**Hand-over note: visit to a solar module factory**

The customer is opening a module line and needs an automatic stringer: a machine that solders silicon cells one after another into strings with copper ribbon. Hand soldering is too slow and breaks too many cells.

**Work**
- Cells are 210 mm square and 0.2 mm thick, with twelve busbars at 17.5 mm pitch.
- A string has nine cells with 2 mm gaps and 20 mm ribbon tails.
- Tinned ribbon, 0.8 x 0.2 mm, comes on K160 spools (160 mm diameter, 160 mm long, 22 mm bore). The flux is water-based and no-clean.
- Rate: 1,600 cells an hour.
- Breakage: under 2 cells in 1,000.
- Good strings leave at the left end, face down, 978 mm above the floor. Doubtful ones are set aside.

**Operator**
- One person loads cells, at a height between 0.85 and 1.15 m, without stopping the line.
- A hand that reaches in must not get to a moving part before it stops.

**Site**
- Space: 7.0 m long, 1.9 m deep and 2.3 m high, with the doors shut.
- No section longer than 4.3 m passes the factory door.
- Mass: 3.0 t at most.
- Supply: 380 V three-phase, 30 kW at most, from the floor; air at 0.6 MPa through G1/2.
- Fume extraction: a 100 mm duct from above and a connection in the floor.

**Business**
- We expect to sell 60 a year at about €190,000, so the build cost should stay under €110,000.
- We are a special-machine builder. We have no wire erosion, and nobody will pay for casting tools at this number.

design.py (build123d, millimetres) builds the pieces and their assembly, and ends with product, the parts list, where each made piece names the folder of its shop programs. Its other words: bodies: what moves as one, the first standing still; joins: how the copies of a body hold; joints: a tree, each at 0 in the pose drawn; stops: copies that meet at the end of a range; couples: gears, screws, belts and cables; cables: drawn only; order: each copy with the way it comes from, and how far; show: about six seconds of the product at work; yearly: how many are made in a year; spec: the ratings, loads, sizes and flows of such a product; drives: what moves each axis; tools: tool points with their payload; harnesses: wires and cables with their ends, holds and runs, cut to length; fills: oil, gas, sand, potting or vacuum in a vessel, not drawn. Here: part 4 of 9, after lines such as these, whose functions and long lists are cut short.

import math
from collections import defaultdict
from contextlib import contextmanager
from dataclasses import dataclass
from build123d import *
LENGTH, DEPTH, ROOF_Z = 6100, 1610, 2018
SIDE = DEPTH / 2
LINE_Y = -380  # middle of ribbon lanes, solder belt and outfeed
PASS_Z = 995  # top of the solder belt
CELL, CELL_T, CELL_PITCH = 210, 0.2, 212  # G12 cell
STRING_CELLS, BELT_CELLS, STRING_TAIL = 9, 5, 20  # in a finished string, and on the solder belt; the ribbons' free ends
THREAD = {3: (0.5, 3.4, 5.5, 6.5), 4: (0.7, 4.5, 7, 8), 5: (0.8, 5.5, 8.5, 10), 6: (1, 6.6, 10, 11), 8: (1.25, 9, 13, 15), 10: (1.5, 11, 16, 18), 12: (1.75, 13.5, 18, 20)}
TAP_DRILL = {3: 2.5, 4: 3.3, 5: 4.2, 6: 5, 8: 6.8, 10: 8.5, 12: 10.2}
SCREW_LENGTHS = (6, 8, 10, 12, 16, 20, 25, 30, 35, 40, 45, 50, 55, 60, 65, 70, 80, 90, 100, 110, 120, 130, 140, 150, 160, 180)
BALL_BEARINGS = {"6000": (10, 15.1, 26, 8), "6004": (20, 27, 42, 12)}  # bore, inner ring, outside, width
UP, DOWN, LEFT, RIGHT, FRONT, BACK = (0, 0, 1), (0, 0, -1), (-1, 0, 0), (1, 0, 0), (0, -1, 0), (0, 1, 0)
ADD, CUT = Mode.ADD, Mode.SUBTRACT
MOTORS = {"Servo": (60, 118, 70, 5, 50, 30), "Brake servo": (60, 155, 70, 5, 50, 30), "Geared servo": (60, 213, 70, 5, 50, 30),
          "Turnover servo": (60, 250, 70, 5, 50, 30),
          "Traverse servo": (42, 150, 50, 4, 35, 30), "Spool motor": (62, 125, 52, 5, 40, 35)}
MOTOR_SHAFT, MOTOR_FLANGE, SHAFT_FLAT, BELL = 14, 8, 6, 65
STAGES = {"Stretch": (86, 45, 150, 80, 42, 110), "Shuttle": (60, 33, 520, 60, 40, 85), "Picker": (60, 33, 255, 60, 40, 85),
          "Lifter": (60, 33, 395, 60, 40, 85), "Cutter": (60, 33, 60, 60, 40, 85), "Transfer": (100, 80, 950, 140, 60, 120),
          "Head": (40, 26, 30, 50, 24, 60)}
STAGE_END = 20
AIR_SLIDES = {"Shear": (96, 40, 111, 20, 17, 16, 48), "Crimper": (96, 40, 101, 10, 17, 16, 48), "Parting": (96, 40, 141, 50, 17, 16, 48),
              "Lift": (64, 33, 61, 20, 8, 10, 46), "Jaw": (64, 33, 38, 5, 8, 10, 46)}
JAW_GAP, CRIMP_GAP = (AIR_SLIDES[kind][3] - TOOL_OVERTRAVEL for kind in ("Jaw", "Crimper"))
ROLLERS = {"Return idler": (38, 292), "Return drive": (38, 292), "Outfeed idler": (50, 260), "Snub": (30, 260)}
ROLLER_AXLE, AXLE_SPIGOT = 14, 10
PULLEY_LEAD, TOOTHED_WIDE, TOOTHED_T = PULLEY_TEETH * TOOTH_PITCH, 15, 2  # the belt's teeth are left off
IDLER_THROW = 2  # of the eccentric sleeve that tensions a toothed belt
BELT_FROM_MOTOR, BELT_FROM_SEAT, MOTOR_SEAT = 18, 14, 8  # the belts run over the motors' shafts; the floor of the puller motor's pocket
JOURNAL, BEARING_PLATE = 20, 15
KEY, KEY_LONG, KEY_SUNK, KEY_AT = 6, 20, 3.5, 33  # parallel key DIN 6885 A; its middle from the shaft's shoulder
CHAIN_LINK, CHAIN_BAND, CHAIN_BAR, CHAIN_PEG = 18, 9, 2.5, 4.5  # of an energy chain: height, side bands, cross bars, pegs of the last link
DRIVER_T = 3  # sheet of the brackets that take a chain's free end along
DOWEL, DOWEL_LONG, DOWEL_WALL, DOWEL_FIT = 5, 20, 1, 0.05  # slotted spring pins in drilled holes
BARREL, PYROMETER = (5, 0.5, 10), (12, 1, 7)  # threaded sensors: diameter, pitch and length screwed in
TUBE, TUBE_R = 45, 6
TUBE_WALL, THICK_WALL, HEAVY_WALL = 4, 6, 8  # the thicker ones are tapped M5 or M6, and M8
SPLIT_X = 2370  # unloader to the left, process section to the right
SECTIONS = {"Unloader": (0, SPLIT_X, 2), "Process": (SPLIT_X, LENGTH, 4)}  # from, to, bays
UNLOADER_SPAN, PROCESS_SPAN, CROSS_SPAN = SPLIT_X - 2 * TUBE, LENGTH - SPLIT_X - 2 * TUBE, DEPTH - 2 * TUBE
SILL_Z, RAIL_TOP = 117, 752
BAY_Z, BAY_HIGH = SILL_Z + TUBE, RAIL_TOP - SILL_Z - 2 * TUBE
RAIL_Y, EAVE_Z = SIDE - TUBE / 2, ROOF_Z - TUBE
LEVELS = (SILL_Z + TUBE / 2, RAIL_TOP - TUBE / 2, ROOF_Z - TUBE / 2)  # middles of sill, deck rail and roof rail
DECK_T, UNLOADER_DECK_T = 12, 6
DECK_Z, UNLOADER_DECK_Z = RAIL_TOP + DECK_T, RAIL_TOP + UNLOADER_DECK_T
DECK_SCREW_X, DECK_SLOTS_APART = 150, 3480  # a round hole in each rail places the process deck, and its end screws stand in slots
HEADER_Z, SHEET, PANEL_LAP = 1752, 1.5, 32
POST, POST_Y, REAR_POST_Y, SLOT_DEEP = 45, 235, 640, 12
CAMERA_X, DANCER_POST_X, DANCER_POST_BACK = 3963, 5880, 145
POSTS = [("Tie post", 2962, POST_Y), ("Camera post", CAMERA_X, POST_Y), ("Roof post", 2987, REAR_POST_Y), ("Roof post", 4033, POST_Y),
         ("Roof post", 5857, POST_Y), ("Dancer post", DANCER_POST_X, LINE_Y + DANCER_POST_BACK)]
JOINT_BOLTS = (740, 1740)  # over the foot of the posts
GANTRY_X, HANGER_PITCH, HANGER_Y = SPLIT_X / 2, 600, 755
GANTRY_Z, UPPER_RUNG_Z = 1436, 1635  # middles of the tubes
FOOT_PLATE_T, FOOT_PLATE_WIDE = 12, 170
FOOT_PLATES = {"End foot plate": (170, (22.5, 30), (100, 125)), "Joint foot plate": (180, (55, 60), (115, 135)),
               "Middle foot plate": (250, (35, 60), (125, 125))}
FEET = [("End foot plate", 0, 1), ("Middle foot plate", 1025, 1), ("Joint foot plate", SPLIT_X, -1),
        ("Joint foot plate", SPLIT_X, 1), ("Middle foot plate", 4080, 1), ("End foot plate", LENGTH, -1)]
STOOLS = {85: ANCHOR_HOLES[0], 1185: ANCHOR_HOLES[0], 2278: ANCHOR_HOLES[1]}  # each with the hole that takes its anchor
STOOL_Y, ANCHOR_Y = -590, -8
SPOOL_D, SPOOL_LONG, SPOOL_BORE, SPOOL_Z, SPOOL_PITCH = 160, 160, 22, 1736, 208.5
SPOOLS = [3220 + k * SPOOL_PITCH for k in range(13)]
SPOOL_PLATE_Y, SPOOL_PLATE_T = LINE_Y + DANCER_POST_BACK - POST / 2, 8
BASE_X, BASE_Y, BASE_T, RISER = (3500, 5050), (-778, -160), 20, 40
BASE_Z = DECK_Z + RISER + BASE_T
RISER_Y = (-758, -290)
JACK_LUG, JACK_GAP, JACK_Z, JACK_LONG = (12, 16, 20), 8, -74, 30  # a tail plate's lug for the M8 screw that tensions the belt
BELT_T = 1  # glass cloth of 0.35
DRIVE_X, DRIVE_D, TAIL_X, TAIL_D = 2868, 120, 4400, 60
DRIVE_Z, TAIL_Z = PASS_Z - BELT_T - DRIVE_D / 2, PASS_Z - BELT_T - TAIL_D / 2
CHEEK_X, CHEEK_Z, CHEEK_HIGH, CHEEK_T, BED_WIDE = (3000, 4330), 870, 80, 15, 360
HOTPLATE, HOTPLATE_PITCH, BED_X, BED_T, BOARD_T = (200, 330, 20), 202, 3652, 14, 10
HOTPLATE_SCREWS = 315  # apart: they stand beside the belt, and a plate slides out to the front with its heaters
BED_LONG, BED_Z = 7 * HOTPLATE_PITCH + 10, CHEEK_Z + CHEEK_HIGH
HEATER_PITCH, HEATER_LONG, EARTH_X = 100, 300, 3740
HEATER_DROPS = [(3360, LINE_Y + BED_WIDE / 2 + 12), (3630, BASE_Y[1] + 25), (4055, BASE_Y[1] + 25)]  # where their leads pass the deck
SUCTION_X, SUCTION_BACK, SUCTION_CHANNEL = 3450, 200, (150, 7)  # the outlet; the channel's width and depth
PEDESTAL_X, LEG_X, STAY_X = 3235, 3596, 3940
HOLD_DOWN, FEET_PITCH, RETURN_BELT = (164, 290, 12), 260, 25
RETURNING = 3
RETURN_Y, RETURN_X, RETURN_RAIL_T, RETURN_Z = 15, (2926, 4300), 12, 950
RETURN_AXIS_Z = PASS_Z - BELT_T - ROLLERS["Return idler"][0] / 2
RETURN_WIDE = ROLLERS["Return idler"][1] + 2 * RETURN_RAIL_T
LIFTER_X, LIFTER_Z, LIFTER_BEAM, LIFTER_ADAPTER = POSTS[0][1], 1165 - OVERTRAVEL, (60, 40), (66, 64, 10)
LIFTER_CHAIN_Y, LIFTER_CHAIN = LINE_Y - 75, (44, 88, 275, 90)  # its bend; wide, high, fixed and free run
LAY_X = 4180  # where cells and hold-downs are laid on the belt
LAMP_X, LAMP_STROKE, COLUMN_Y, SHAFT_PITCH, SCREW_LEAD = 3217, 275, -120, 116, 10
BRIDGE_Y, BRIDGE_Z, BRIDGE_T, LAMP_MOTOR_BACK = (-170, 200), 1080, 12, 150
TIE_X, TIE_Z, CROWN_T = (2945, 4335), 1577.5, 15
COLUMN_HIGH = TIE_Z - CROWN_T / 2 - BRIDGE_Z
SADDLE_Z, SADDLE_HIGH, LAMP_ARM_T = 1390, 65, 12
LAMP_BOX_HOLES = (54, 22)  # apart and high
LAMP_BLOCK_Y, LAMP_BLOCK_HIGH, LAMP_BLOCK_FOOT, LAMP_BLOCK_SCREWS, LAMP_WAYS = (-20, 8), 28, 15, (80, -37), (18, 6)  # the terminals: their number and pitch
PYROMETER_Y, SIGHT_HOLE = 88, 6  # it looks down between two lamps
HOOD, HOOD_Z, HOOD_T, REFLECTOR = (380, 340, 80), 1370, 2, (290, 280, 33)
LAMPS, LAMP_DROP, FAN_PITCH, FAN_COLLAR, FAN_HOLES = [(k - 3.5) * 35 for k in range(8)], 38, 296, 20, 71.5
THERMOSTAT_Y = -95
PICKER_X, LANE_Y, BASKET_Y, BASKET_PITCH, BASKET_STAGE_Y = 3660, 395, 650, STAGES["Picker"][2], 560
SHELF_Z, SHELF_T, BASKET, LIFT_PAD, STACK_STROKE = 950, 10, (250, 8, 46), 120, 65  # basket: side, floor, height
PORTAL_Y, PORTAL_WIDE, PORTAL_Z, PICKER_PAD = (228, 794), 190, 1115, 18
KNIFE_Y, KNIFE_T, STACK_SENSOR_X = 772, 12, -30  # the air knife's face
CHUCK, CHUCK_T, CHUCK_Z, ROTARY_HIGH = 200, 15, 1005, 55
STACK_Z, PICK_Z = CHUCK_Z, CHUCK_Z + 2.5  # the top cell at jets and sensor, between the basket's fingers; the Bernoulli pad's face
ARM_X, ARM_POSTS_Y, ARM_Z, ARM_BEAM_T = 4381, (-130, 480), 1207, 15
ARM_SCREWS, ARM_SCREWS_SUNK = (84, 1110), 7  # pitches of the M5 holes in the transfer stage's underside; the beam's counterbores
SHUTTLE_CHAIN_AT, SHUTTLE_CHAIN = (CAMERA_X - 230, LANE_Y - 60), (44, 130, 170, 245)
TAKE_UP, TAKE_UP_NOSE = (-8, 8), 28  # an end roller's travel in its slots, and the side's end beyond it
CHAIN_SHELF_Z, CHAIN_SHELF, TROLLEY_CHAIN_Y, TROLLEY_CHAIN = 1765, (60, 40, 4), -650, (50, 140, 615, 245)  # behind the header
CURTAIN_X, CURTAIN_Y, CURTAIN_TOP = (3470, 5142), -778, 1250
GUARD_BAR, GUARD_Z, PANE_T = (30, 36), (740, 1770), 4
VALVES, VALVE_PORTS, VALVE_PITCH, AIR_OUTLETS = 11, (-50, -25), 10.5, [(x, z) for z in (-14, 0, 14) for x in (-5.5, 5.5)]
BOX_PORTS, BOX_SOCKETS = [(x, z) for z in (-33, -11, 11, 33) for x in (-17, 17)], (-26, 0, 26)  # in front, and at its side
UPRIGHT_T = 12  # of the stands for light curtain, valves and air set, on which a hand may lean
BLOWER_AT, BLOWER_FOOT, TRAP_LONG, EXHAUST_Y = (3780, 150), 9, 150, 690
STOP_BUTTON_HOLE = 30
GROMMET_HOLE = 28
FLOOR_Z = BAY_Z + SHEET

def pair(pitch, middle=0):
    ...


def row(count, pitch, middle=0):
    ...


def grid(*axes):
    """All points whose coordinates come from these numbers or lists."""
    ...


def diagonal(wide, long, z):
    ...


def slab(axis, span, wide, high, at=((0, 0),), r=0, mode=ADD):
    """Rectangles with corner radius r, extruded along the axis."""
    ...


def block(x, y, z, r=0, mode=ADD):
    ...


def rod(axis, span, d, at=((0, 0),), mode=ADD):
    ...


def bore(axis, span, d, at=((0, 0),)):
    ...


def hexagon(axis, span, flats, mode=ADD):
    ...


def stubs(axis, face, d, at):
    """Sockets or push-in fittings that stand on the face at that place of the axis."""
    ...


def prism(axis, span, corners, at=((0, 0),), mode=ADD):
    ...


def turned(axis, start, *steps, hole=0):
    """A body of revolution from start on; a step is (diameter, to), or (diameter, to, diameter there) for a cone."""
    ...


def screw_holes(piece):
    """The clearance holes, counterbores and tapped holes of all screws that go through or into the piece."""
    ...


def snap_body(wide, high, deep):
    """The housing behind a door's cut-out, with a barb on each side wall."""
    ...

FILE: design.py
def make_isolator_handle():
    with BuildPart() as part:
        turned("Y", -20, (8, 5.1), (44, 9))
        slab("Y", (9, 24), 10, 56, [(0, 4)], 4)
        bore("X", 10, 6, [(17, 22)])
    return part.part


def make_supply_gland():
    with BuildPart() as part:
        turned("Z", -12, (40, 0), (52, 8), (48, 34), (48, 40, 34), hole=22.4)
    return part.part


def make_gland_nut():
    with BuildPart() as part:
        hexagon("Z", (0, 7), 50)
        bore("Z", (0, 7), 40)
    return part.part


def make_earth_bar():
    with BuildPart() as part:
        block(110, 12, (0, 20))
        bore("Y", (-6, 4), 7, grid(row(5, 15), 12))
        screw_holes("Earth bar")
    return part.part


def make_stop_button():
    with BuildPart() as part:
        turned("Y", -34, (34, -30, 40), (40, -20), (24, -3), (60, 0))
        snap_body(STOP_BUTTON_HOLE, STOP_BUTTON_HOLE, 45)
        slab("Y", (15, 45), STOP_BUTTON_HOLE - 1, STOP_BUTTON_HOLE - 1)
    return part.part


def make_blower_tray():
    with BuildPart() as part:
        block(260, 240, (0, 8), 8)
        screw_holes("Blower tray")
    return part.part


def make_suction_blower():
    # The finned trap on its inlet cools the air from the hotplates and keeps the flux out; it unscrews to be washed
    with BuildPart() as part:
        block(230, 200, (0, BLOWER_FOOT), 8)
        rod("Y", (-110, -30), 240, [(0, 130)])
        rod("Y", (-30, 130), 125, [(0, 130)])
        rod("Y", (-60, 120), 70, grid(pair(90), 38))
        for y in range(125, 120 + TRAP_LONG, 12):
            rod("Y", (y, y + 3), 68, [(-45, 38)])
        rod("Y", (120, 120 + TRAP_LONG), 54, [(-45, 38)])
        bore("Y", (118 + TRAP_LONG, 120 + TRAP_LONG), 32, [(-45, 38)])  # inlet, to its filter
        bore("Y", (118, 120), 32, [(45, 38)])  # outlet, to its screen
        screw_holes("Suction blower")
    return part.part


def make_curtain_stand():
    with BuildPart() as part:
        upright_bracket(56, 176)
        screw_holes("Curtain stand")
    return part.part


def make_light_curtain():
    with BuildPart() as part:
        block(44, 40, (0, CURTAIN_TOP - DECK_Z), 4)
        block((21, 22), 16, (32, CURTAIN_TOP - DECK_Z - 13), mode=CUT)
        screw_holes("Light curtain")
    return part.part


def make_guard_curtain():
    with BuildPart() as part:
        (wide, deep), high = GUARD_BAR, GUARD_Z[1] - GUARD_Z[0]
        block(wide, deep, (0, high), 3)
        block((wide / 2 - 1, wide / 2), deep - 10, (DECK_Z + 12 - GUARD_Z[0], high - 15), mode=CUT)
        screw_holes("Guard curtain")
    return part.part


def upright_bracket(wide, high):
    prism("X", wide, [(0, high), (0, 0), (50, 0), (50, UPRIGHT_T), (UPRIGHT_T, UPRIGHT_T, 8), (UPRIGHT_T, high)])


def make_valve_bracket():
    with BuildPart() as part:
        upright_bracket(68, 331)
        screw_holes("Valve bracket")
    return part.part


def make_valve_island():
    with BuildPart() as part:
        block(62, (-70, 0), 120)
        slab("X", 62, 6, 8, grid(-70, row(4, 23)), mode=CUT)
        stubs("X", 31, 10, grid(VALVE_PORTS, row(VALVES, VALVE_PITCH)))
        stubs("X", 31, 13, [(-10, -40)])
        stubs("X", -31, 12, [(-35, 40)])
        screw_holes("Valve island")
    return part.part


def make_field_box():
    with BuildPart() as part:
        block(62, (-36, 0), 116)
        stubs("Y", -36, 10, BOX_PORTS)
        stubs("X", 31, 12, grid(-18, BOX_SOCKETS))
        screw_holes("Field box")
    return part.part


def make_vacuum_gauge():
    with BuildPart() as part:
        block(40, (-30, 0), 40)
        slab("Y", (-30, -29), 18, 24, mode=CUT)
        screw_holes("Vacuum gauge")
    return part.part


def make_air_set_bracket():
    with BuildPart() as part:
        upright_bracket(44, 166)
        screw_holes("Air set bracket")
    return part.part


def make_air_set():
    with BuildPart() as part:
        block(46, (-50, 0), 44, 3)
        rod("Z", (-82, 0), 38, [(0, -25)])
        rod("Z", (0, 66), 34, [(0, -25)])
        rod("X", (0, 62), 26, [(-25, 0)])
        rod("Z", (-88, 0), 24, [(40, -25)])
        bore("X", (48, 62), 20.955, [(-25, 0)])  # G1/2 inlet
        bore("X", (0, 62), 10, [(-25, 0)])
        stubs("Y", -50, 10, AIR_OUTLETS)
        screw_holes("Air set")
    return part.part


def make_screen_arm():
    with BuildPart() as part:
        prism("Y", 30, [(0, -85), (0, 85), (-14, 70, 6), (-14, 25, 8), (-62, 40, 5), (-62, -40, 5), (-14, -25, 8), (-14, -70, 6)])
        screw_holes("Screen arm")
    return part.part


def make_screen_plate():
    with BuildPart() as part:
        block((-10, 0), (-15, 340), 76)
        screw_holes("Screen plate")
    return part.part


def make_operator_panel():
    with BuildPart() as part:
        block((0, 62), 60, 60)
        slab("X", (62, 96), 360, 220, r=10)
        slab("X", (95, 96), 225, 165, [(-45, 0)], mode=CUT)
        rod("X", (96, 107), 40, [(125, 50)])
        rod("X", (96, 102), 24, grid(125, [-15, -60]))
        screw_holes("Operator panel")
    return part.part


# ---- Fitting: each copy's place, body and step of assembly, and the screws with their holes

PLACES, HOLES, TAPS, BODIES = defaultdict(list), defaultdict(dict), defaultdict(dict), defaultdict(list, frame=[])
SCREWS, JOINS, JOINTS, STOPS, COUPLES, DRIVES, ORDER = {}, [], [], [], [], [], []
STEPS, BODY = [ORDER], ["frame"]
DECK, UNLOADER_DECK, BASE = "Process deck-1", "Unloader deck-1", "Ribbon base-1"
CROSS_TUBES, FITTINGS = {}, {}  # by level and x; ejectors, sensors, hose fittings and studs by what they serve


def place_of(copy):
    piece, _, number = copy.rpartition("-")
    return PLACES[piece][int(number) - 1]


def every(piece):
    return [f"{piece}-{k + 1}" for k in range(len(PLACES[piece]))]


def copies(piece, shape):
    return [place * shape for place in PLACES[piece]]


def numbers(vector):
    return tuple(round(v, 4) + 0.0 for v in vector)


def point(place, at):
    return numbers((place * Pos(*at)).position)


def heading(place, way):
    return numbers((place * Pos(*way)).position - place.position)


def against(way):
    return tuple(-v for v in way)


@contextmanager
def moving(body):
    BODY.append(body)
    yield
    BODY.pop()


@contextmanager
def bench(name, way=UP, travel=20):
    """What is built inside is put together aside, and then fitted as one."""
    STEPS.append([])
    yield
    steps = STEPS.pop()
    STEPS[-1] += [{"group": name, "steps": steps}, {"put": ["@" + name], "from": way, "travel": travel}]


def place(piece, at, turn=(0, 0, 0), on=None, body=None):
    """A new copy at that point of the machine, or of the copy named by on."""
    PLACES[piece].append((place_of(on) if on else Pos()) * Pos(*at) * (turn if isinstance(turn, Location) else Rot(*turn)))
    BODIES[body or BODY[-1]].append(every(piece)[-1])
    return every(piece)[-1]


def step(names, way, travel, **words):
    STEPS[-1].append({"put": list(names), **(words or {"from": way, "travel": travel})})


def come_round(way, travel):
    """What the last step fits has come from way before its last move."""
    last = STEPS[-1][-1]
    last["path"] = [numbers(Vector(last.pop("from")) * last.pop("travel")), numbers(Vector(way) * travel)]


def put(piece, at=(0, 0, 0), turn=(0, 0, 0), on=None, way=UP, travel=20, body=None, **words):
    """Places a copy, and fits it in a step of its own, coming from way."""
    name = place(piece, at, turn, on, body)
    step([name], heading(place_of(on), way) if on else way, travel, **words)
    return name


def put_unit(fixed, mover, body, at=(0, 0, 0), turn=(0, 0, 0), on=None, way=UP, travel=20, shift=(0, 0, 0)):
    """The two parts of a bought unit, in one step."""
    case = place(fixed, at, turn, on)
    output = place(mover, shift, on=case, body=body)
    step([case, output], heading(place_of(on), way) if on else way, travel)
    return case, output


def hole(copy, seat, start, d, depth, tapped=False, pitch=None):
    """Notes a hole in that copy's piece, from start under a screw's seat on; one without depth is a countersink."""
    piece, local = copy.rpartition("-")[0], place_of(copy).inverse() * seat
    key = point(local, (0, 0, -start)), heading(local, DOWN), d, depth
    HOLES[piece][key] = tapped
    if tapped:
        TAPS[piece][key] = {"male": False, "d": d, "pitch": pitch or THREAD[d][0], "from": key[0], "to": point(local, (0, 0, -start - depth))}


def screw(kind, d, length, seat):
    piece = f"{kind.capitalize()} screw M{d}x{length}"
    SCREWS[piece] = kind, d, length
    return place(piece, (0, 0, 0), seat)


def bolt(d, through, into, points, way, grip, bite=None, sunk=0, kind="cap", on=None, travel=2, tapped_through=0):
    """Screws of size d that point along way from the points, pass grip of the copies through, and bite in the copy into.
    Points and way are in the coordinates of on, or else of the first copy; sunk is the depth of a counterbore,
    travel how far outside their holes the screws start, and tapped_through the thickness of a plate whose thread goes right through."""
    through = [through] if isinstance(through, str) else through
    frame, (pitch, clear, _, counterbore) = place_of(on or through[0]), THREAD[d]
    length = min(SCREW_LENGTHS, key=lambda n: abs(n - (grip - sunk + (bite or 1.9 * d))))
    depth, names = tapped_through or length + sunk - grip + 2 * pitch, []
    for at in points:
        seat = frame * Plane(origin=at, z_dir=against(way)).location
        names.append(screw(kind, d, length, seat * Pos(0, 0, -sunk)))
        for copy in through:
            hole(copy, seat, 0, clear, grip)
        if sunk:
            hole(through[0], seat, 0, counterbore, sunk)
        if kind == "countersunk":
            hole(through[0], seat, 0, 2.24 * d, 0)
        if into:
            hole(into, seat, grip, d, depth, tapped=True)
            hole(into, seat, grip, TAP_DRILL[d], depth + 2 * pitch)
    step(names, heading(frame, against(way)), length + sunk + (80 if {DECK, UNLOADER_DECK} & {*through} else travel))
    return names


def dowel(upper, lower, points, thick, deep=DOWEL_LONG / 2 + 3):
    """Pins at these points of the upper copy's underside, driven through it and half their length into the lower."""
    for at in points:
        pin = put("Spring pin", at, on=upper, travel=thick + DOWEL_LONG)
        hole(upper, place_of(pin), -thick, DOWEL, thick)
        hole(lower, place_of(pin), 0, DOWEL, deep)
        join("press", pin, lower, upper)


def join(how, first, *others):
    JOINS.extend([first, other, how] for other in others)


def joint(name, kind, copy, axis, limits=None, on=None, **words):
    """A joint at the copy's origin for the body of the same name."""
    first_child = next((k for k, other in enumerate(JOINTS) if other["on"] == name), len(JOINTS))
    JOINTS.insert(first_child, {"name": name, "type": kind, "on": on or BODY[-1], "moves": name, "at": point(place_of(copy), (0, 0, 0)), "axis": axis,
                                **({"range": limits} if limits else {}), **words})


def drive(name, by, rated, peak, speed, brake=False):
    DRIVES.append({"joint": name, "by": list(by), "rated": rated, "peak": peak, "speed": speed, "brake": brake})


def stop(name, at, *between):
    STOPS.append({"joint": name, "at": at, "between": list(between)})


def couple(follows, driver, *between, **words):
    COUPLES.append({"follows": follows, "drive": driver, "between": list(between), **words})


def made(folder, stuff, finish=None, **words):
    return {"folder": folder, "material": stuff[0], "finish": finish or stuff[1], **words}


def bought(name, finish=None, grams=None, **words):
    return {"bought": name, **({"finish": finish, "grams": grams} if finish else {}), **words}


def thread(male, d, pitch, start, end):
    return {"male": male, "d": d, "pitch": pitch, "from": start, "to": end}

TOWARD = {UP: (0, 0, 0), DOWN: (180, 0, 0), FRONT: (90, 0, 0), BACK: (-90, 0, 0), RIGHT: (0, 90, 0), LEFT: (0, -90, 0)}  # turns z that way


def screw_in(piece, into, at, turn, d, deep, way=UP, travel=None, pitch=None):
    """A part with a stud of its own, which points against way in the part's coordinates."""
    name = place(piece, at, turn, on=into)
    seat = place_of(name) * Rot(*TOWARD[way])
    hole(into, seat, 0, d, deep, tapped=True, pitch=pitch)
    hole(into, seat, 0, d - pitch if pitch else TAP_DRILL[d], deep + 2 * (pitch or THREAD[d][0]))
    step([name], heading(seat, UP), travel or deep + 2)
    return name


def fit_motor(kind, mount, at, turn, body, through=(), grip=0, travel=40):
    _, long, circle, d, _, _ = MOTORS[kind]
    way = heading(Rot(*turn), DOWN)
    case, shaft = put_unit(f"{kind} case", f"{kind} shaft", body, at, turn, way=way, travel=travel)
    square = circle / math.sqrt(2)
    if kind == "Spool motor":
        bolt(d, mount, case, diagonal(square, square, grip), DOWN, grip, on=case, travel=60)
    elif kind == "Brake servo":
        bolt(d, mount, case, grid(pair(square), pair(square), grip), DOWN, grip, MOTOR_FLANGE, on=case)
    else:
        bolt(d, [case, *through], mount, grid(pair(square), pair(square), -MOTOR_FLANGE), UP, MOTOR_FLANGE + grip, travel=long)
    return case, shaft


def fit_motor_pulley(shaft, body, reach=BELT_FROM_MOTOR):
    pulley = put("Motor pulley", (0, 0, reach), on=shaft, travel=28, body=body)
    join("clamp", pulley, shaft)
    return pulley


def fit_idler(name, mount, at, turn):
    sleeve, pulley = put_unit("Idler sleeve", "Idler pulley", name, at, turn, way=heading(Rot(*turn), UP))
    bolt(8, sleeve, mount, [(IDLER_THROW, 0, TOOTHED_WIDE + 6)], DOWN, TOOTHED_WIDE + 6 + BELT_FROM_SEAT, 25)
    joint(name, "hinge", pulley, heading(Rot(*turn), UP))
    return pulley


def fit_bearing(number, at, way, inner, outer, on=None):
    """It stands on the point and comes from way; inner and outer are its rings' bodies."""
    rings = [place(f"Bearing {number} {ring}", at, TOWARD[way], on, body) for ring, body in (("inner", inner), ("outer", outer))]
    step(rings, heading(place_of(rings[0]), UP), 16)
    return rings


def fit_shaft(name, piece, at, way, span, far, near):
    """A shaft in two 6004 bearings: far is the plate toward way, and near() fits the other."""
    centre, out, width = Vector(at), Vector(way), BALL_BEARINGS["6004"][3]
    first = fit_bearing("6004", numbers(centre + out * (span / 2 + width)), against(way), name, None)
    shaft = put(piece, at, (0, 0, 180 * (way == LEFT)), way=against(way), travel=50, body=name)
    second = fit_bearing("6004", numbers(centre - out * (span / 2)), against(way), name, None)
    join("press", shaft, first[0], second[0])
    join("press", first[1], far)
    join("press", second[1], near())
    return shaft


def fit_geared_drive(name, kind, shaft, plate, way, span):
    at = numbers(place_of(shaft).position + Vector(way) * (span / 2 + BEARING_PLATE + BELL))
    turn = TOWARD[against(way)]
    keyway = place_of(shaft).position + Vector(way) * (span / 2 + KEY_AT) + Vector(DOWN) * (JOURNAL / 2 - KEY_SUNK)
    put("Shaft key", numbers(keyway), Plane((0, 0, 0), way, DOWN).location, way=DOWN, travel=KEY, body=name)
    bell = put("Motor bell", at, turn, way=way, travel=BELL)
    coupling = put("Shaft coupling", at, Plane((0, 0, 0), DOWN, against(way)).location, way=way, travel=BELL, body=name)
    motor = fit_motor(kind, plate, at, turn, name, [bell], BELL)
    join("clamp", coupling, shaft, motor[1])
    return motor


def fit_stage(name, kind, mount, at, turn, drawn, newtons, speed, brake=False):
    """A servo stage whose carriage stands drawn from mid-stroke, above the point at."""
    wide, high, stroke, carriage, _, _ = STAGES[kind]
    axis = heading(Rot(*turn), RIGHT)
    unit = put_unit(f"{kind} stage", f"{kind} carriage", name, numbers(Vector(at) - Vector(axis) * drawn), turn, way=heading(Rot(*turn), UP), shift=(drawn, 0, 0))
    if kind == "Transfer":  # the longest is screwed from under its beam, which is slotted
        bolt(5, mount, unit[0], grid(*map(pair, ARM_SCREWS), 0), UP, ARM_BEAM_T, sunk=ARM_SCREWS_SUNK)
    else:
        bolt(5 if wide > 40 else 4, unit[0], mount, diagonal(stroke + carriage + STAGE_END, wide - 16, high - 3), DOWN, high - 3, sunk=high - 11)
    joint(name, "slide", unit[1], axis, (-stroke / 2 - drawn, stroke / 2 - drawn))
    drive(name, unit, newtons, 3 * newtons, speed, brake)
    return unit[1]


def bolt_on_carriage(piece, carriage, grip, sunk=0):
    wide, high, _, long, _, _ = STAGES[carriage.split()[0]]
    bolt(5 if wide > 40 else 4, piece, carriage, diagonal(long - 20, max(wide - 30, 14), high + grip), DOWN, grip, 9.5, sunk=sunk, on=carriage)


def fit_air_slide(name, kind, at, newtons, way, out=0):
    """A twin-rod cylinder that pushes down, drawn out by so much. Jaw and crimper close before its stroke ends."""
    unit = put_unit(f"{kind} cylinder", f"{kind} rods", name, at, way=way, shift=(0, 0, -out))
    joint(name, "slide", unit[0], UP, (out - {"Jaw": JAW_GAP, "Crimper": CRIMP_GAP}.get(kind, AIR_SLIDES[kind][3]), out))
    drive(name, unit, newtons, newtons, 300)
    return unit


def place_rollers(rollers, y):
    return [put_unit(f"{kind} axle", f"{kind} roller", name, (x, y, z), way=FRONT) for name, kind, x, z in rollers]


def bolt_rollers(rollers, units, front, rear, thick):
    for (name, kind, _, _), (axle, shell) in zip(rollers, units):
        for side, way, spigot in ((front, BACK, "Return idler"), (rear, FRONT, "Return drive")):
            at = (0, -way[1] * (ROLLERS[kind][1] / 2 + thick), 0)
            if kind == spigot:
                hole(side, place_of(axle) * Plane(at, z_dir=against(way)).location, 0, AXLE_SPIGOT, thick)
            elif kind == "Outfeed idler":  # its axle lies in slots, and screws through its ends draw the belt tight and true
                out = math.copysign(1, place_of(axle).position.X - GANTRY_X)
                bolt(5, side, axle, [(out * TAKE_UP_NOSE, at[1] + way[1] * thick / 2, 0)], (-out, 0, 0), TAKE_UP_NOSE - ROLLER_AXLE / 2, ROLLER_AXLE, kind="button", on=axle)
            else:
                bolt(6, side, axle, [at], way, thick, 10, kind="countersunk", on=axle)
        joint(name, "hinge", shell, FRONT)


def fit_stand(piece, mount, at, wide):
    name = put(piece, at)
    bolt(6, name, mount, grid(0, pair(wide + 22), 12), DOWN, 12, 8)
    come_round(RIGHT, 25)
    return name


def bolt_chain(chain, mount, sizes):
    wide, _, fixed, _ = sizes
    bolt(4, chain, mount, grid(fixed - 12, pair(wide - CHAIN_BAND), CHAIN_LINK), DOWN, CHAIN_LINK)


def peg_chain(chain, driver, sizes, thick):
    """The driver's holes for the two push-in pegs of the chain's last link."""
    wide, high, _, free = sizes
    for y in pair(wide - 20):
        hole(driver, place_of(chain) * Pos(free - 6, y, high + thick), 0, CHAIN_PEG, thick)


def plug_ends(rail, long, z):
    """Set screws, put in with sealant, close a vacuum bore."""
    for way in (LEFT, RIGHT):
        seat = place_of(rail) * Pos(way[0] * long / 2, 0, z) * Rot(*TOWARD[way])
        hole(rail, seat, 0, 10, 12, tapped=True)
        step([screw("set", 10, 10, seat)], way, 12)


def fit_barrel_sensor(mount, at, wall, way=RIGHT):
    """It looks through the mount, against way."""
    d, pitch, _ = BARREL
    return screw_in("Barrel sensor", mount, at, TOWARD[way], d, wall, travel=25, pitch=pitch)


def fit_ejector(mount, at, turn=(0, 0, 0), **words):
    ejector = put("Vacuum ejector", at, turn, on=mount, way=heading(Rot(*turn), UP))
    bolt(4, ejector, mount, grid(pair(36), 0, 52), DOWN, 52, sunk=45, **words)
    return ejector

def weld_frame(name):
    """Two side ladders with cross tubes between them, MIG welded. The floor is stitch-welded to them."""
    x0, x1, bays = SECTIONS[name]
    uprights = row(bays + 1, (x1 - x0 - TUBE) / bays, (x0 + x1) / 2)
    unloader, sides = name == "Unloader", {}
    for side, y in (("front", -RAIL_Y), ("rear", RAIL_Y)):
        way = FRONT if side == "front" else BACK
        outer = "Corner post" if side == "rear" or unloader else "Screen post"
        posts = [put("Joint post" if abs(x - SPLIT_X) < TUBE else outer, (x, y, SILL_Z), (0, 0, 180 * (x < SPLIT_X + TUBE and y < 0)), way=way, travel=60)
                 for x in (uprights[0], uprights[-1])]
        rails = [put(f"{name} {side} {kind}", (x0 + TUBE, y, z), way=way, travel=60) for kind, z in zip(("sill", "rail"), LEVELS)]
        start, turn = (x0 + TUBE, 0) if side == "front" else (x1 - TUBE, 180)
        rails.append(put(f"{name} roof rail", (start, y, LEVELS[2]), (0, 0, turn), way=way, travel=60))
        for rail in rails:
            join("weld", rail, *posts)
        for x in uprights[1:-1]:
            join("weld", put("Mullion", (x, y, BAY_Z), way=way, travel=60), *rails[:2])
        sides[side] = posts, rails
    cross = {}
    for level, z in enumerate(LEVELS):
        inner = uprights[1:-1] if level < 2 else pair(HANGER_PITCH, GANTRY_X) if unloader else []
        for x in (uprights[0], *inner, uprights[-1]):
            piece = "Anchor cross tube" if unloader and level == 0 else "Cross tube"
            cross[level, x] = put(piece, (x, -CROSS_SPAN / 2, z), travel=60)
            join("weld", cross[level, x], *[rails[level] if x in inner else posts[x > uprights[0]] for posts, rails in sides.values()])
    join("weld", put(f"{name} floor", ((x0 + x1) / 2, 0, BAY_Z)), *[cross[0, x] for x in uprights])
    join("weld", put(f"{name} cable tray", (0, 0, FLOOR_Z)), f"{name} floor-1")
    for piece, x, hand in FEET[:3] if unloader else FEET[3:]:
        for side, y in (("front", -SIDE), ("rear", SIDE)):
            plate = put(piece, (x, y, SILL_Z - FOOT_PLATE_T / 2), (180 * (y > 0), 180 * (hand < 0), 0), way=DOWN)
            join("weld", plate, sides[side][1][0])
    CROSS_TUBES.update(cross)


def weld_covers(name):
    """Headers and back panel are stitch-welded to the tubes."""
    (x0, x1, _), z = SECTIONS[name], BAY_Z + BAY_HIGH / 2
    for rail, side in zip(every(f"{name} roof rail"), (-1, 1)):
        join("weld", put(f"{name} header", ((x0 + x1) / 2, side * SIDE, EAVE_Z), (0, 0, 90 + 90 * side), way=(0, side, 0), travel=40), rail)
    x, side = (x0, -1) if name == "Unloader" else (x1, 1)
    join("weld", put("End header", (x, 0, EAVE_Z), (0, 0, 90 * side), way=(side, 0, 0), travel=40), CROSS_TUBES[2, x - side * TUBE / 2])
    join("weld", put(f"{name} back panel", ((x0 + x1) / 2, SIDE, z), way=BACK), f"{name} rear sill-1", f"{name} rear rail-1")


def weld_gantry():
    hangers = {}
    for x, y in grid(pair(HANGER_PITCH, GANTRY_X), pair(2 * HANGER_Y)):
        hangers[x, y] = put("Gantry hanger", (x, y, GANTRY_Z - TUBE / 2), way=DOWN)
        join("weld", hangers[x, y], CROSS_TUBES[2, x])
    for z in (UPPER_RUNG_Z, GANTRY_Z):
        rung = put("Gantry rung", (GANTRY_X - (HANGER_PITCH - TUBE) / 2, HANGER_Y, z), way=BACK, travel=90)
        join("weld", rung, *[hangers[x, HANGER_Y] for x in pair(HANGER_PITCH, GANTRY_X)])
    for x in pair(HANGER_PITCH, GANTRY_X):
        join("weld", put("Gantry beam", (x, TUBE / 2 - HANGER_Y, GANTRY_Z), way=DOWN, travel=60), *[hangers[x, y] for y in pair(2 * HANGER_Y)])
    join("weld", put("Chain shelf", (GANTRY_X + (HANGER_PITCH + TUBE) / 2, 0, CHAIN_SHELF_Z), way=RIGHT), *every("Gantry hanger")[2:])


def weld_roof_beams():
    left, right = CROSS_TUBES[2, SPLIT_X + TUBE / 2], CROSS_TUBES[2, LENGTH - TUBE / 2]
    for piece, y in (("Spool beam", LINE_Y + DANCER_POST_BACK - TUBE_R), ("Middle roof beam", POST_Y), ("Middle roof beam", REAR_POST_Y)):
        join("weld", put(piece, (SPLIT_X + TUBE, y, LEVELS[2]), travel=60), left, right)
    join("weld", put("Spool plate", (SPOOLS[0], SPOOL_PLATE_Y, SPOOL_Z), way=DOWN), "Spool beam-1")


def fit_feet(plates):
    under = SILL_Z - FOOT_PLATE_T
    for plate in plates:
        foot, castor = (point(place_of(plate), (*at, 0))[:2] for at in FOOT_PLATES[plate.rpartition("-")[0]][1:])
        trail = 180 * (heading(place_of(plate), RIGHT)[0] < 0)
        put("Castor", (*castor, under), (0, 0, 180 - trail), way=DOWN)
        put("Levelling foot", (*foot, 0), way=DOWN, travel=70)


def build_frames():
    weld_frame("Process")
    weld_roof_beams()
    weld_covers("Process")
    join("weld", put("Blower tray", (*BLOWER_AT, BAY_Z + SHEET)), "Process floor-1")
    process_plates = [plate for piece in FOOT_PLATES for plate in every(piece)]
    fit_feet(process_plates)
    with bench("unloader frame", LEFT):
        weld_frame("Unloader")
        weld_gantry()
        join("weld", put("Unloader deck", (SPLIT_X / 2, 0, RAIL_TOP), way=FRONT, travel=DEPTH + 10), "Unloader front rail-1", "Unloader rear rail-1")
        weld_covers("Unloader")
        fit_feet([plate for piece in FOOT_PLATES for plate in every(piece) if plate not in process_plates])
    for near, far, inside in (("Joint post-3", "Joint post-1", BACK), ("Joint post-2", "Joint post-4", FRONT)):
        bolt(10, [near, far], None, grid(TUBE / 2, 0, JOINT_BOLTS), LEFT, 2 * TUBE, 10)
        come_round(inside, 70)
        step([place("Joint nut", (-TUBE / 2, 0, z), TOWARD[LEFT], on=far) for z in JOINT_BOLTS], heading(place_of(far), LEFT), 15)
        come_round(inside, 70)
    put("Process deck", ((SPLIT_X + LENGTH) / 2, 0, RAIL_TOP), way=FRONT, travel=DEPTH + 10)
    for side, y in (("front", -RAIL_Y), ("rear", RAIL_Y)):
        bolt(6, f"Process {side} rail-1", DECK, grid([*pair(DECK_SLOTS_APART), DECK_SCREW_X], y, -TUBE), UP, TUBE, 6, sunk=TUBE - TUBE_WALL, on=DECK)
    beams = {POST_Y: "Middle roof beam-1", REAR_POST_Y: "Middle roof beam-2", LINE_Y + DANCER_POST_BACK: "Spool beam-1"}
    for piece, x, y in POSTS:
        post = put(piece, (x, y, DECK_Z), way=FRONT, travel=60)
        bolt(8, DECK, post, [(0, 0, -DECK_T)], UP, DECK_T, 18, on=post)
        bolt(8, beams[y], post, [(0, 0, ROOF_Z - DECK_Z)], DOWN, TUBE, 26, sunk=TUBE - TUBE_WALL, on=post, travel=5)
    for (x, anchor), tube in zip(STOOLS.items(), every("Anchor cross tube")):
        stool = put("Anchor stool", (x, STOOL_Y, 0), way=DOWN)
        bolt(8, stool, tube, grid(place_of(tube).position.X - x, [-24, -4], SILL_Z - 6), UP, 6, 10)
        put("Floor anchor", (anchor, ANCHOR_Y, 0), on=stool)


def build_solder_conveyor():
    for at in HEATER_DROPS:
        hole(DECK, Pos(*at, DECK_Z), 0, GROMMET_HOLE, DECK_T)
        join("snap", put("Grommet", (*at, DECK_Z)), DECK)
    middle, half = sum(BASE_X) / 2, BED_WIDE / 2
    risers = [put("Base riser", (middle, y, DECK_Z)) for y in RISER_Y]
    put("Ribbon base", (middle, LINE_Y, BASE_Z))
    for riser, y in zip(risers, RISER_Y):
        bolt(8, [BASE, riser], DECK, grid([-740, 520], y - LINE_Y, 0), DOWN, BASE_T + RISER, 10, sunk=10)
    middle, cheeks = sum(CHEEK_X) / 2, {}
    for name, side in (("Rear", 1), ("Front", -1)):
        inner, inward = LINE_Y + side * (half - CHEEK_T), (0, -side, 0)
        brackets = []
        for piece, x, z, mount, pitch in (("Conveyor pedestal", PEDESTAL_X, DECK_Z, DECK, 246), ("Conveyor stay", STAY_X, BASE_Z, BASE, 150)):
            brackets.append((put(piece, (x, inner, z), (0, 0, 90 + 90 * side)), pair(pitch, x - middle)))
            bolt(8, brackets[-1][0], mount, grid(pair(pitch), 42, 6), DOWN, 6, 10)
        cheek = cheeks[side] = put(f"{name} conveyor cheek", (middle, inner + side * CHEEK_T / 2, CHEEK_Z), way=(0, side, 0))
        for bracket, places in brackets:
            bolt(6, cheek, bracket, grid(places, side * CHEEK_T / 2, 26), inward, CHEEK_T, 8, sunk=6.5)
    leg = put("Conveyor leg", (LEG_X, LINE_Y - half, BASE_Z), (0, 0, 180), way=FRONT)
    bolt(6, leg, BASE, [(0, 25, 12)], DOWN, 12)
    bolt(6, leg, cheeks[-1], grid(pair(50), 15, 68), FRONT, 15)
    bed = put("Conveyor bed", (BED_X, LINE_Y, BED_Z))
    for side, cheek in cheeks.items():
        bolt(6, bed, cheek, grid(pair(1100), side * (half - CHEEK_T / 2), BED_T), DOWN, BED_T, sunk=7)
    bar = put("Earth bar", (EARTH_X - middle, CHEEK_T / 2, CHEEK_HIGH - 30), TOWARD[BACK], on=cheeks[1], way=BACK)
    bolt(5, bar, cheeks[1], grid(pair(94), 0, 20), DOWN, 20, 10)
    board = put("Suction board", (0, 0, BED_T), on=bed)
    _, wide, thick = HOTPLATE
    for x in row(7, HOTPLATE_PITCH):
        with bench(f"hotplate {len(PLACES['Hotplate']) + 1}"):
            plate = put("Hotplate", (x, 0, BOARD_T), on=board)
            for u in pair(HEATER_PITCH):
                screw_in("Cartridge heater", plate, (u, wide / 2, thick / 2), TOWARD[BACK], 12, 13, travel=HEATER_LONG + 5)
        bolt(5, [plate, board], bed, grid(0, pair(HOTPLATE_SCREWS), thick), DOWN, thick + BOARD_T, sunk=10)
    bolt(5, put("Suction block", (SUCTION_X - BED_X, wide / 2, BED_T), on=bed, travel=30), bed, grid(pair(54), 9, 18), DOWN, 18)

    def end_plate(piece, x, z, side, screws):
        name = put(piece, (x, LINE_Y + side * half, z), way=(0, side, 0))
        bolt(6, name, cheeks[side], [(u, side * BEARING_PLATE, v) for u, v in screws], (0, -side, 0), BEARING_PLATE)
        return name

    head, tail = [(170, -32), (240, -12)], grid(pair(110, -185), -58)
    rear = end_plate("Rear head plate", DRIVE_X, DRIVE_Z, 1, head)
    roller = fit_shaft("solder belt", "Drive roller", (DRIVE_X, LINE_Y, DRIVE_Z), BACK, BED_WIDE, rear, lambda: end_plate("Front head plate", DRIVE_X, DRIVE_Z, -1, head))
    joint("solder belt", "hinge", roller, FRONT)
    drive("solder belt", fit_geared_drive("solder belt", "Geared servo", roller, rear, BACK, BED_WIDE), 23, 60, 900)
    rear = end_plate("Rear tail plate", TAIL_X, TAIL_Z, 1, tail)
    idler = fit_shaft("tail roller", "Tail roller", (TAIL_X, LINE_Y, TAIL_Z), BACK, BED_WIDE, rear, lambda: end_plate("Front tail plate", TAIL_X, TAIL_Z, -1, tail))
    joint("tail roller", "hinge", idler, FRONT)
    couple("tail roller", "solder belt", idler, roller, belt=put("Solder belt", on=roller, in_place="threaded"))
    for side, plate in ((-1, "Front tail plate-1"), (1, rear)):
        seat = Pos(CHEEK_X[1] + JACK_LONG, LINE_Y + side * (half - CHEEK_T / 2), TAIL_Z + JACK_Z) * Rot(*TOWARD[RIGHT])
        hole(plate, seat, JACK_LONG - JACK_GAP - JACK_LUG[0], 8, JACK_LUG[0], tapped=True)
        step([screw("cap", 8, JACK_LONG, seat)], RIGHT, 110)


def lay_hold_down(x, y, *belts):
    with bench(f"hold-down {len(PLACES['Hold down']) + 1}"):
        frame = put("Hold down", (x, y, PASS_Z))
        join("weld", put("Finger sheet", on=frame, way=DOWN), frame)
    join("rests", frame, *belts)


def build_hold_down_return():
    middle, half, rim = sum(RETURN_X) / 2, RETURN_WIDE / 2 - RETURN_RAIL_T, PASS_Z - BELT_T + 5
    stands = [fit_stand("Return stand", DECK, (x, RETURN_Y, DECK_Z), RETURN_WIDE) for x in pair(1270, middle)]
    rollers = [("return idler", "Return idler", RETURN_X[0], RETURN_AXIS_Z), ("return belts", "Return drive", RETURN_X[1], RETURN_AXIS_Z)]
    rear = put("Return rail", (middle, RETURN_Y + half, RETURN_Z))
    idler, driver = units = place_rollers(rollers, RETURN_Y)
    front = put("Return rail", (middle, RETURN_Y - half, RETURN_Z), (0, 0, 180), way=FRONT, travel=14)
    bolt_rollers(rollers, units, front, rear, RETURN_RAIL_T)
    belts = [put("Return belt", (0, y, 0), on=idler[0], in_place="threaded") for y in pair(FEET_PITCH)]
    end = put("Return stop", (LAY_X + HOLD_DOWN[0] / 2 + 6, RETURN_Y, rim))
    for rail, y in zip((front, rear), pair(RETURN_WIDE - RETURN_RAIL_T)):
        for name in stands:
            bolt(5, rail, name, [(0, y, rim - DECK_Z)], DOWN, rim - RETURN_Z, on=name)
        bolt(4, end, rail, [(0, y, 10)], DOWN, 10, 10.5, sunk=4.5)
    FITTINGS["hold-down sensor"] = fit_barrel_sensor(end, (6, FEET_PITCH / 2, 5), 12)
    couple("return idler", "return belts", idler[1], driver[1], belt=belts[0])
    drive("return belts", driver, 0.8, 2, 1500)
    join("rests", put("Growing string", (LAY_X - (BELT_CELLS + 1) / 2 * CELL_PITCH, LINE_Y, PASS_Z)), "Solder belt-1")
    for x in (LAY_X - k * CELL_PITCH for k in range(1, BELT_CELLS + 1)):
        lay_hold_down(x, LINE_Y, "Solder belt-1")
    for k in range(RETURNING):
        lay_hold_down(LAY_X - k * CELL_PITCH, RETURN_Y, *belts)
    # Whatever the cell pitch, the solder belt pauses within its step while a hold-down is under the lifter
    with bench("hold-down lifter", FRONT):
        beam = put("Lifter beam", (LIFTER_X, POST_Y - POST / 2, LIFTER_Z))
        carriage = fit_stage("lifter traverse", "Lifter", beam, (LIFTER_X, LINE_Y, LIFTER_Z), (180, 0, -90), (LINE_Y - RETURN_Y) / 2, 85, 1000)
        bolt_chain(put("Lifter chain", (LIFTER_X, LIFTER_CHAIN_Y, LIFTER_Z + LIFTER_BEAM[1]), (0, 0, 90)), beam, LIFTER_CHAIN)
        top, (_, _, long, _, plate, _, _) = LIFTER_Z - STAGES["Lifter"][1], AIR_SLIDES["Lift"]
        with moving("lifter traverse"):
            adapter = put("Lifter adapter", (LIFTER_X, LINE_Y, top), way=DOWN)
            bolt_on_carriage(adapter, carriage, 10, 5.2)
            mast = put("Lifter mast", (-LIFTER_ADAPTER[0] / 2, 0, -LIFTER_ADAPTER[2]), on=adapter, way=LEFT, travel=60)
            bolt(4, mast, adapter, grid(-DRIVER_T, pair(16), 5), RIGHT, DRIVER_T)
            peg_chain("Lifter chain-1", mast, LIFTER_CHAIN, DRIVER_T)
            case, rods = fit_air_slide("lifter lift", "Lift", (LIFTER_X, LINE_Y, top - 10 - long), 90, DOWN)
            bolt(4, case, adapter, grid(0, pair(22), 0), UP, long, sunk=long - 12)
            for y in pair(22):
                hole(rods, place_of(rods) * Pos(0, y, 0), 0, 8, plate + 1)
        with moving("lifter lift"):
            with bench("magnet bar", DOWN):
                bar = put("Magnet bar", (0, 0, -plate - 1), on=rods)
                for y in pair(FEET_PITCH):
                    bolt(4, bar, put("Holding magnet", (0, y, -10), on=bar, way=DOWN), [(0, y, 0)], DOWN, 10)
            bolt(4, bar, rods, grid(pair(18), 0, -10), UP, 10, 6)
    bolt(6, "Tie post-1", beam, grid(0, POST, [10, 30]), FRONT, POST, 9, sunk=SLOT_DEEP + 2, on=beam)


def fit_lamp_head():
    reflector = put("Reflector", (LAMP_X, LINE_Y, HOOD_Z - HOOD_T))
    for side in (1, -1):
        holder = put("Lamp holder", (0, side * (REFLECTOR[1] / 2 + 6), 0), on=reflector, way=(0, side, 0), travel=25)
        bolt(4, holder, reflector, grid(pair(210), side * 6, -18), (0, -side, 0), 12)
        if side > 0:
            step([place("Infrared lamp", (x, 0, -LAMP_DROP), on=reflector) for x in LAMPS], FRONT, 25)
    hood = put("Lamp hood", (LAMP_X, LINE_Y, HOOD_Z), travel=HOOD[2])
    d, pitch, inside = PYROMETER
    hole(hood, place_of(screw_in("Pyrometer", reflector, (0, PYROMETER_Y, 0), (0, 0, 0), d, inside + 2 * pitch, pitch=pitch)), -HOOD_T, 16, HOOD_T)
    hole(hood, place_of(screw_in("Thermostat", reflector, (0, THERMOSTAT_Y, 0), (0, 0, 0), 4, 8)), -HOOD_T, 22, HOOD_T)
    for x in pair(FAN_PITCH):
        collar = put("Fan collar", (x, 0, 0), on=hood)
        fan = put("Hood fan", (0, 0, FAN_COLLAR), on=collar)
        bolt(4, [fan, collar, hood], reflector, grid(pair(FAN_HOLES)[x < 0], pair(FAN_HOLES), 25), DOWN, 25 + FAN_COLLAR + HOOD_T, sunk=10)
    shield = put("Heat shield", on=hood)
    strip, (apart, y) = put("Lamp terminal block", (LAMP_X, LINE_Y, SADDLE_Z)), LAMP_BLOCK_SCREWS
    bolt(5, [strip, shield, hood], reflector, grid(pair(apart), y, LAMP_BLOCK_FOOT), DOWN, LAMP_BLOCK_FOOT + SADDLE_Z - HOOD_Z + HOOD_T)
    box = put("Lamp terminal box", on=strip, travel=LAMP_BLOCK_HIGH + 2)
    for x in pair(LAMP_BOX_HOLES[0]):
        join("snap", put("Grommet", (x, 60, LAMP_BOX_HOLES[1]), TOWARD[BACK], on=box, way=BACK), box)
    return [shield, box, hood], reflector


def build_lamp_station():
    belt_z, arm_z, crown_z = BRIDGE_Z - BELT_FROM_MOTOR, SADDLE_Z + SADDLE_HIGH, BRIDGE_Z + COLUMN_HIGH
    walls = [put("Bridge wall", (LAMP_X, y, DECK_Z)) for y in (BRIDGE_Y[0] + 7.5, BRIDGE_Y[1] - 7.5)]
    for wall in walls:
        bolt(6, DECK, wall, grid(pair(300), 0, -DECK_T), UP, DECK_T, on=wall)
    with bench("lamp column", UP, 45):
        plate = put("Bridge plate", (LAMP_X, COLUMN_Y, BRIDGE_Z))
        lower = fit_bearing("6000", (0, 0, -8), UP, "lamp screw", None, on=plate)
        screw_shaft = place("Lamp screw", (0, 0, 0), on=plate, body="lamp screw")
        nut = place("Lamp nut", (LAMP_X, COLUMN_Y, SADDLE_Z), body="lamp lift")
        step([screw_shaft, nut], UP, 60)
        shafts = [put("Lamp shaft", (x, 0, 0), on=plate) for x in pair(SHAFT_PITCH)]
        for shaft in shafts:
            bolt(8, plate, shaft, [(0, 0, -BRIDGE_T)], UP, BRIDGE_T, 18, on=shaft)
        low = put("Stop collar", (0, 0, arm_z - 80 - LAMP_STROKE - 10 - BRIDGE_Z), on=shafts[0], travel=COLUMN_HIGH)
        with moving("lamp lift"):
            with bench("lamp saddle", UP, 220):
                saddle = put("Lamp saddle", on=nut)
                bushings = [put("Lamp bushing", (x, 0, SADDLE_HIGH), on=saddle, way=DOWN, travel=70) for x in pair(SHAFT_PITCH)]
                join("press", saddle, *bushings)
            bolt(5, nut, saddle, diagonal(27, 27, -10), UP, 10)
            arm = put("Lamp arm", (0, 0, SADDLE_HIGH), on=saddle, travel=130)
            bolt(6, arm, saddle, grid(pair(60), pair(40), LAMP_ARM_T), DOWN, LAMP_ARM_T, sunk=6.5)
            with bench("lamp head", DOWN):
                stack, reflector = fit_lamp_head()
            bolt(6, [arm, *stack], reflector, grid(pair(140), pair(90, LINE_Y - COLUMN_Y), LAMP_ARM_T), DOWN, arm_z + LAMP_ARM_T - HOOD_Z + HOOD_T, sunk=6.5)
        high = put("Stop collar", (0, 0, arm_z + LAMP_ARM_T - BRIDGE_Z), on=shafts[0], travel=120)
        join("clamp", shafts[0], low, high)
        upper = fit_bearing("6000", (LAMP_X, COLUMN_Y, crown_z), UP, "lamp screw", None)
        crown = put("Lamp crown", (LAMP_X, COLUMN_Y, crown_z))
        for shaft in shafts:
            bolt(8, crown, shaft, [(0, 0, COLUMN_HIGH + CROWN_T)], DOWN, CROWN_T, on=shaft)
        join("press", screw_shaft, lower[0], upper[0])
        join("press", lower[1], plate)
        join("press", upper[1], crown)
        bolt(4, put("Column cover", (0, 52, 4), on=plate, way=BACK), plate, grid(pair(70), 14, -2), DOWN, 2)
        motor = fit_motor("Brake servo", plate, (LAMP_X, COLUMN_Y + LAMP_MOTOR_BACK, BRIDGE_Z), TOWARD[DOWN], "lamp motor", grip=BRIDGE_T)
        driver = fit_motor_pulley(motor[1], "lamp motor")
        with moving("lamp screw"):
            pulley = put("Screw pulley", (LAMP_X, COLUMN_Y, belt_z - TOOTHED_WIDE), way=DOWN, travel=42)
            join("clamp", pulley, screw_shaft)
        belt = put("Lamp belt", (LAMP_X, COLUMN_Y, belt_z - TOOTHED_WIDE), in_place="threaded")
    for wall in walls:
        bolt(6, plate, wall, grid(pair(220), 0, BRIDGE_Z - DECK_Z), DOWN, BRIDGE_T, sunk=6.5, on=wall)
    tie = put("Tie bar", (TIE_X[0], POST_Y - POST, TIE_Z), travel=50)
    for d, deep in ((6.6, POST), (11, SLOT_DEEP + 2)):  # a spare fixing hole at its free end
        hole(tie, Pos(TIE_X[1] - POST / 2, POST_Y - 1.5 * POST, TIE_Z) * Rot(*TOWARD[FRONT]), 0, d, deep)
    bolt(6, tie, crown, grid(pair(100, LAMP_X - TIE_X[0]), POST / 2, 0), FRONT, POST, 9, sunk=SLOT_DEEP + 2)
    for piece, x, _ in POSTS[:2]:
        bolt(8, tie, f"{piece}-1", [(x - TIE_X[0], -POST / 2, 0)], BACK, POST, 27, sunk=SLOT_DEEP)
    joint("lamp lift", "slide", saddle, UP, (-LAMP_STROKE, 0))
    joint("lamp screw", "hinge", screw_shaft, UP)
    joint("lamp motor", "hinge", motor[1], UP)
    stop("lamp lift", -LAMP_STROKE, bushings[0], low)
    stop("lamp lift", 0, arm, high)
    couple("lamp screw", "lamp lift", screw_shaft, nut, ratio=-360 / SCREW_LEAD, unit=True)
    couple("lamp motor", "lamp screw", driver, pulley, belt=belt)
    drive("lamp lift", motor, 680, 2000, 500, brake=True)


def build_cell_feed():
    lift = put_unit("Stack lift case", "Stack lift rod", "stack lift", (PICKER_X, BASKET_Y, RAIL_TOP), way=DOWN, travel=250)
    bolt(5, lift[0], DECK, diagonal(56, 56, -10), UP, 10, travel=50)
    with moving("stack lift"):
        bolt(6, put("Lift pad", (PICKER_X, BASKET_Y, SHELF_Z - 13)), lift[1], [(0, 0, 8)], DOWN, 8, kind="countersunk")
    joint("stack lift", "slide", lift[0], UP, (0, STACK_STROKE))
    drive("stack lift", lift, 150, 300, 50, brake=True)  # it has no brake, but its screw locks itself
    carriage = fit_stage("basket change", "Picker", DECK, (PICKER_X - BASKET_PITCH / 2, BASKET_STAGE_Y, DECK_Z), (0, 0, 180), BASKET_PITCH / 2, 85, 300)
    with moving("basket change"):
        column = put("Shelf stand", (0, 0, STAGES["Picker"][1]), on=carriage)
        bolt_on_carriage(column, carriage, 10)
        shelf = put("Basket shelf", (PICKER_X, BASKET_Y, SHELF_Z))
        bolt(8, shelf, column, grid(pair(76, -BASKET_PITCH / 2), BASKET_STAGE_Y - BASKET_Y, SHELF_T), DOWN, SHELF_T, kind="countersunk")
        for x in (0, -BASKET_PITCH):
            basket = put("Cell basket", (x, 0, SHELF_T), on=shelf)
            join("rests", basket, shelf)
        join("rests", put("Cell stack", (0, 0, BASKET[1]), on=basket, travel=50), basket)

    carriage = fit_stage("shuttle", "Shuttle", DECK, (CAMERA_X, LANE_Y, DECK_Z), (0, 0, 0), CAMERA_X - (PICKER_X + LAY_X) / 2, 85, 1000)
    bolt_chain(put("Shuttle chain", (*SHUTTLE_CHAIN_AT, DECK_Z)), DECK, SHUTTLE_CHAIN)
    with moving("shuttle"):
        column = put("Shuttle column", (0, 0, STAGES["Shuttle"][1]), on=carriage)
        bolt_on_carriage(column, carriage, 10)
        driver = put("Chain driver", (CAMERA_X, LANE_Y - 30, DECK_Z + SHUTTLE_CHAIN[1]), (0, 0, 180), way=FRONT)
        bolt(4, driver, column, grid(pair(16), DRIVER_T, 22), FRONT, DRIVER_T)
        peg_chain("Shuttle chain-1", driver, SHUTTLE_CHAIN, DRIVER_T)
        table = put_unit("Rotary table case", "Rotary table flange", "chuck", (CAMERA_X, LANE_Y, CHUCK_Z - CHUCK_T - ROTARY_HIGH))
        bolt(5, table[0], column, diagonal(80, 36, 8), DOWN, 8)
        joint("chuck", "hinge", table[1], UP, (-5, 5))
        drive("chuck", table, 3, 9, 360)
    with moving("chuck"):
        chuck = put("Cell chuck", (CAMERA_X, LANE_Y, CHUCK_Z))
        bolt(5, chuck, table[1], diagonal(36, 36, 0), DOWN, CHUCK_T, 7, sunk=6)
        join("rests", put("Solar cell", on=chuck), chuck)
    join("rests", put("Reject bin", (LAY_X, LINE_Y + STAGES["Transfer"][2], DECK_Z)), DECK)
    portals = [put("Picker portal", (PICKER_X, y, DECK_Z), travel=280) for y in PORTAL_Y]
    with bench("picker", UP, 130):
        beam = put("Picker beam", (PICKER_X, sum(PORTAL_Y) / 2, PORTAL_Z))
        carriage = fit_stage("picker", "Picker", beam, (PICKER_X, LANE_Y, PORTAL_Z), (180, 0, 90), (BASKET_Y - LANE_Y) / 2, 85, 1000)
        with moving("picker"):
            holder = put("Picker block", (PICKER_X, LANE_Y, PORTAL_Z - STAGES["Picker"][1]), way=DOWN)
            high = PORTAL_Z - STAGES["Picker"][1] - PICK_Z - PICKER_PAD
            bolt_on_carriage(holder, carriage, high, high - 10)
            pad = put("Bernoulli gripper", (0, 0, -high), on=holder, way=DOWN)
            bolt(4, holder, pad, grid(pair(74), 0, 8 - high), DOWN, 8)
    for portal in portals:
        bolt(6, portal, DECK, grid(pair(100), 0, 30), DOWN, 30, 10)
        bolt(6, beam, portal, grid(pair(165), 0, PORTAL_Z + 15 - DECK_Z), DOWN, 15, sunk=7, on=portal)
    FITTINGS["chuck ejector"] = fit_ejector(portals[0], (PORTAL_WIDE / 2, 0, PORTAL_Z - DECK_Z - 50), TOWARD[RIGHT])
    knife = put("Air knife", (PICKER_X, KNIFE_Y, STACK_Z - 0.5), way=RIGHT, travel=PORTAL_WIDE)
    bolt(4, portals[1], knife, grid(pair(PORTAL_WIDE - 25), PORTAL_Y[1] + 6 - KNIFE_Y, -9), FRONT, 12, on=knife)
    FITTINGS["stack sensor"] = fit_barrel_sensor(knife, (STACK_SENSOR_X, KNIFE_T, 0), KNIFE_T, BACK)
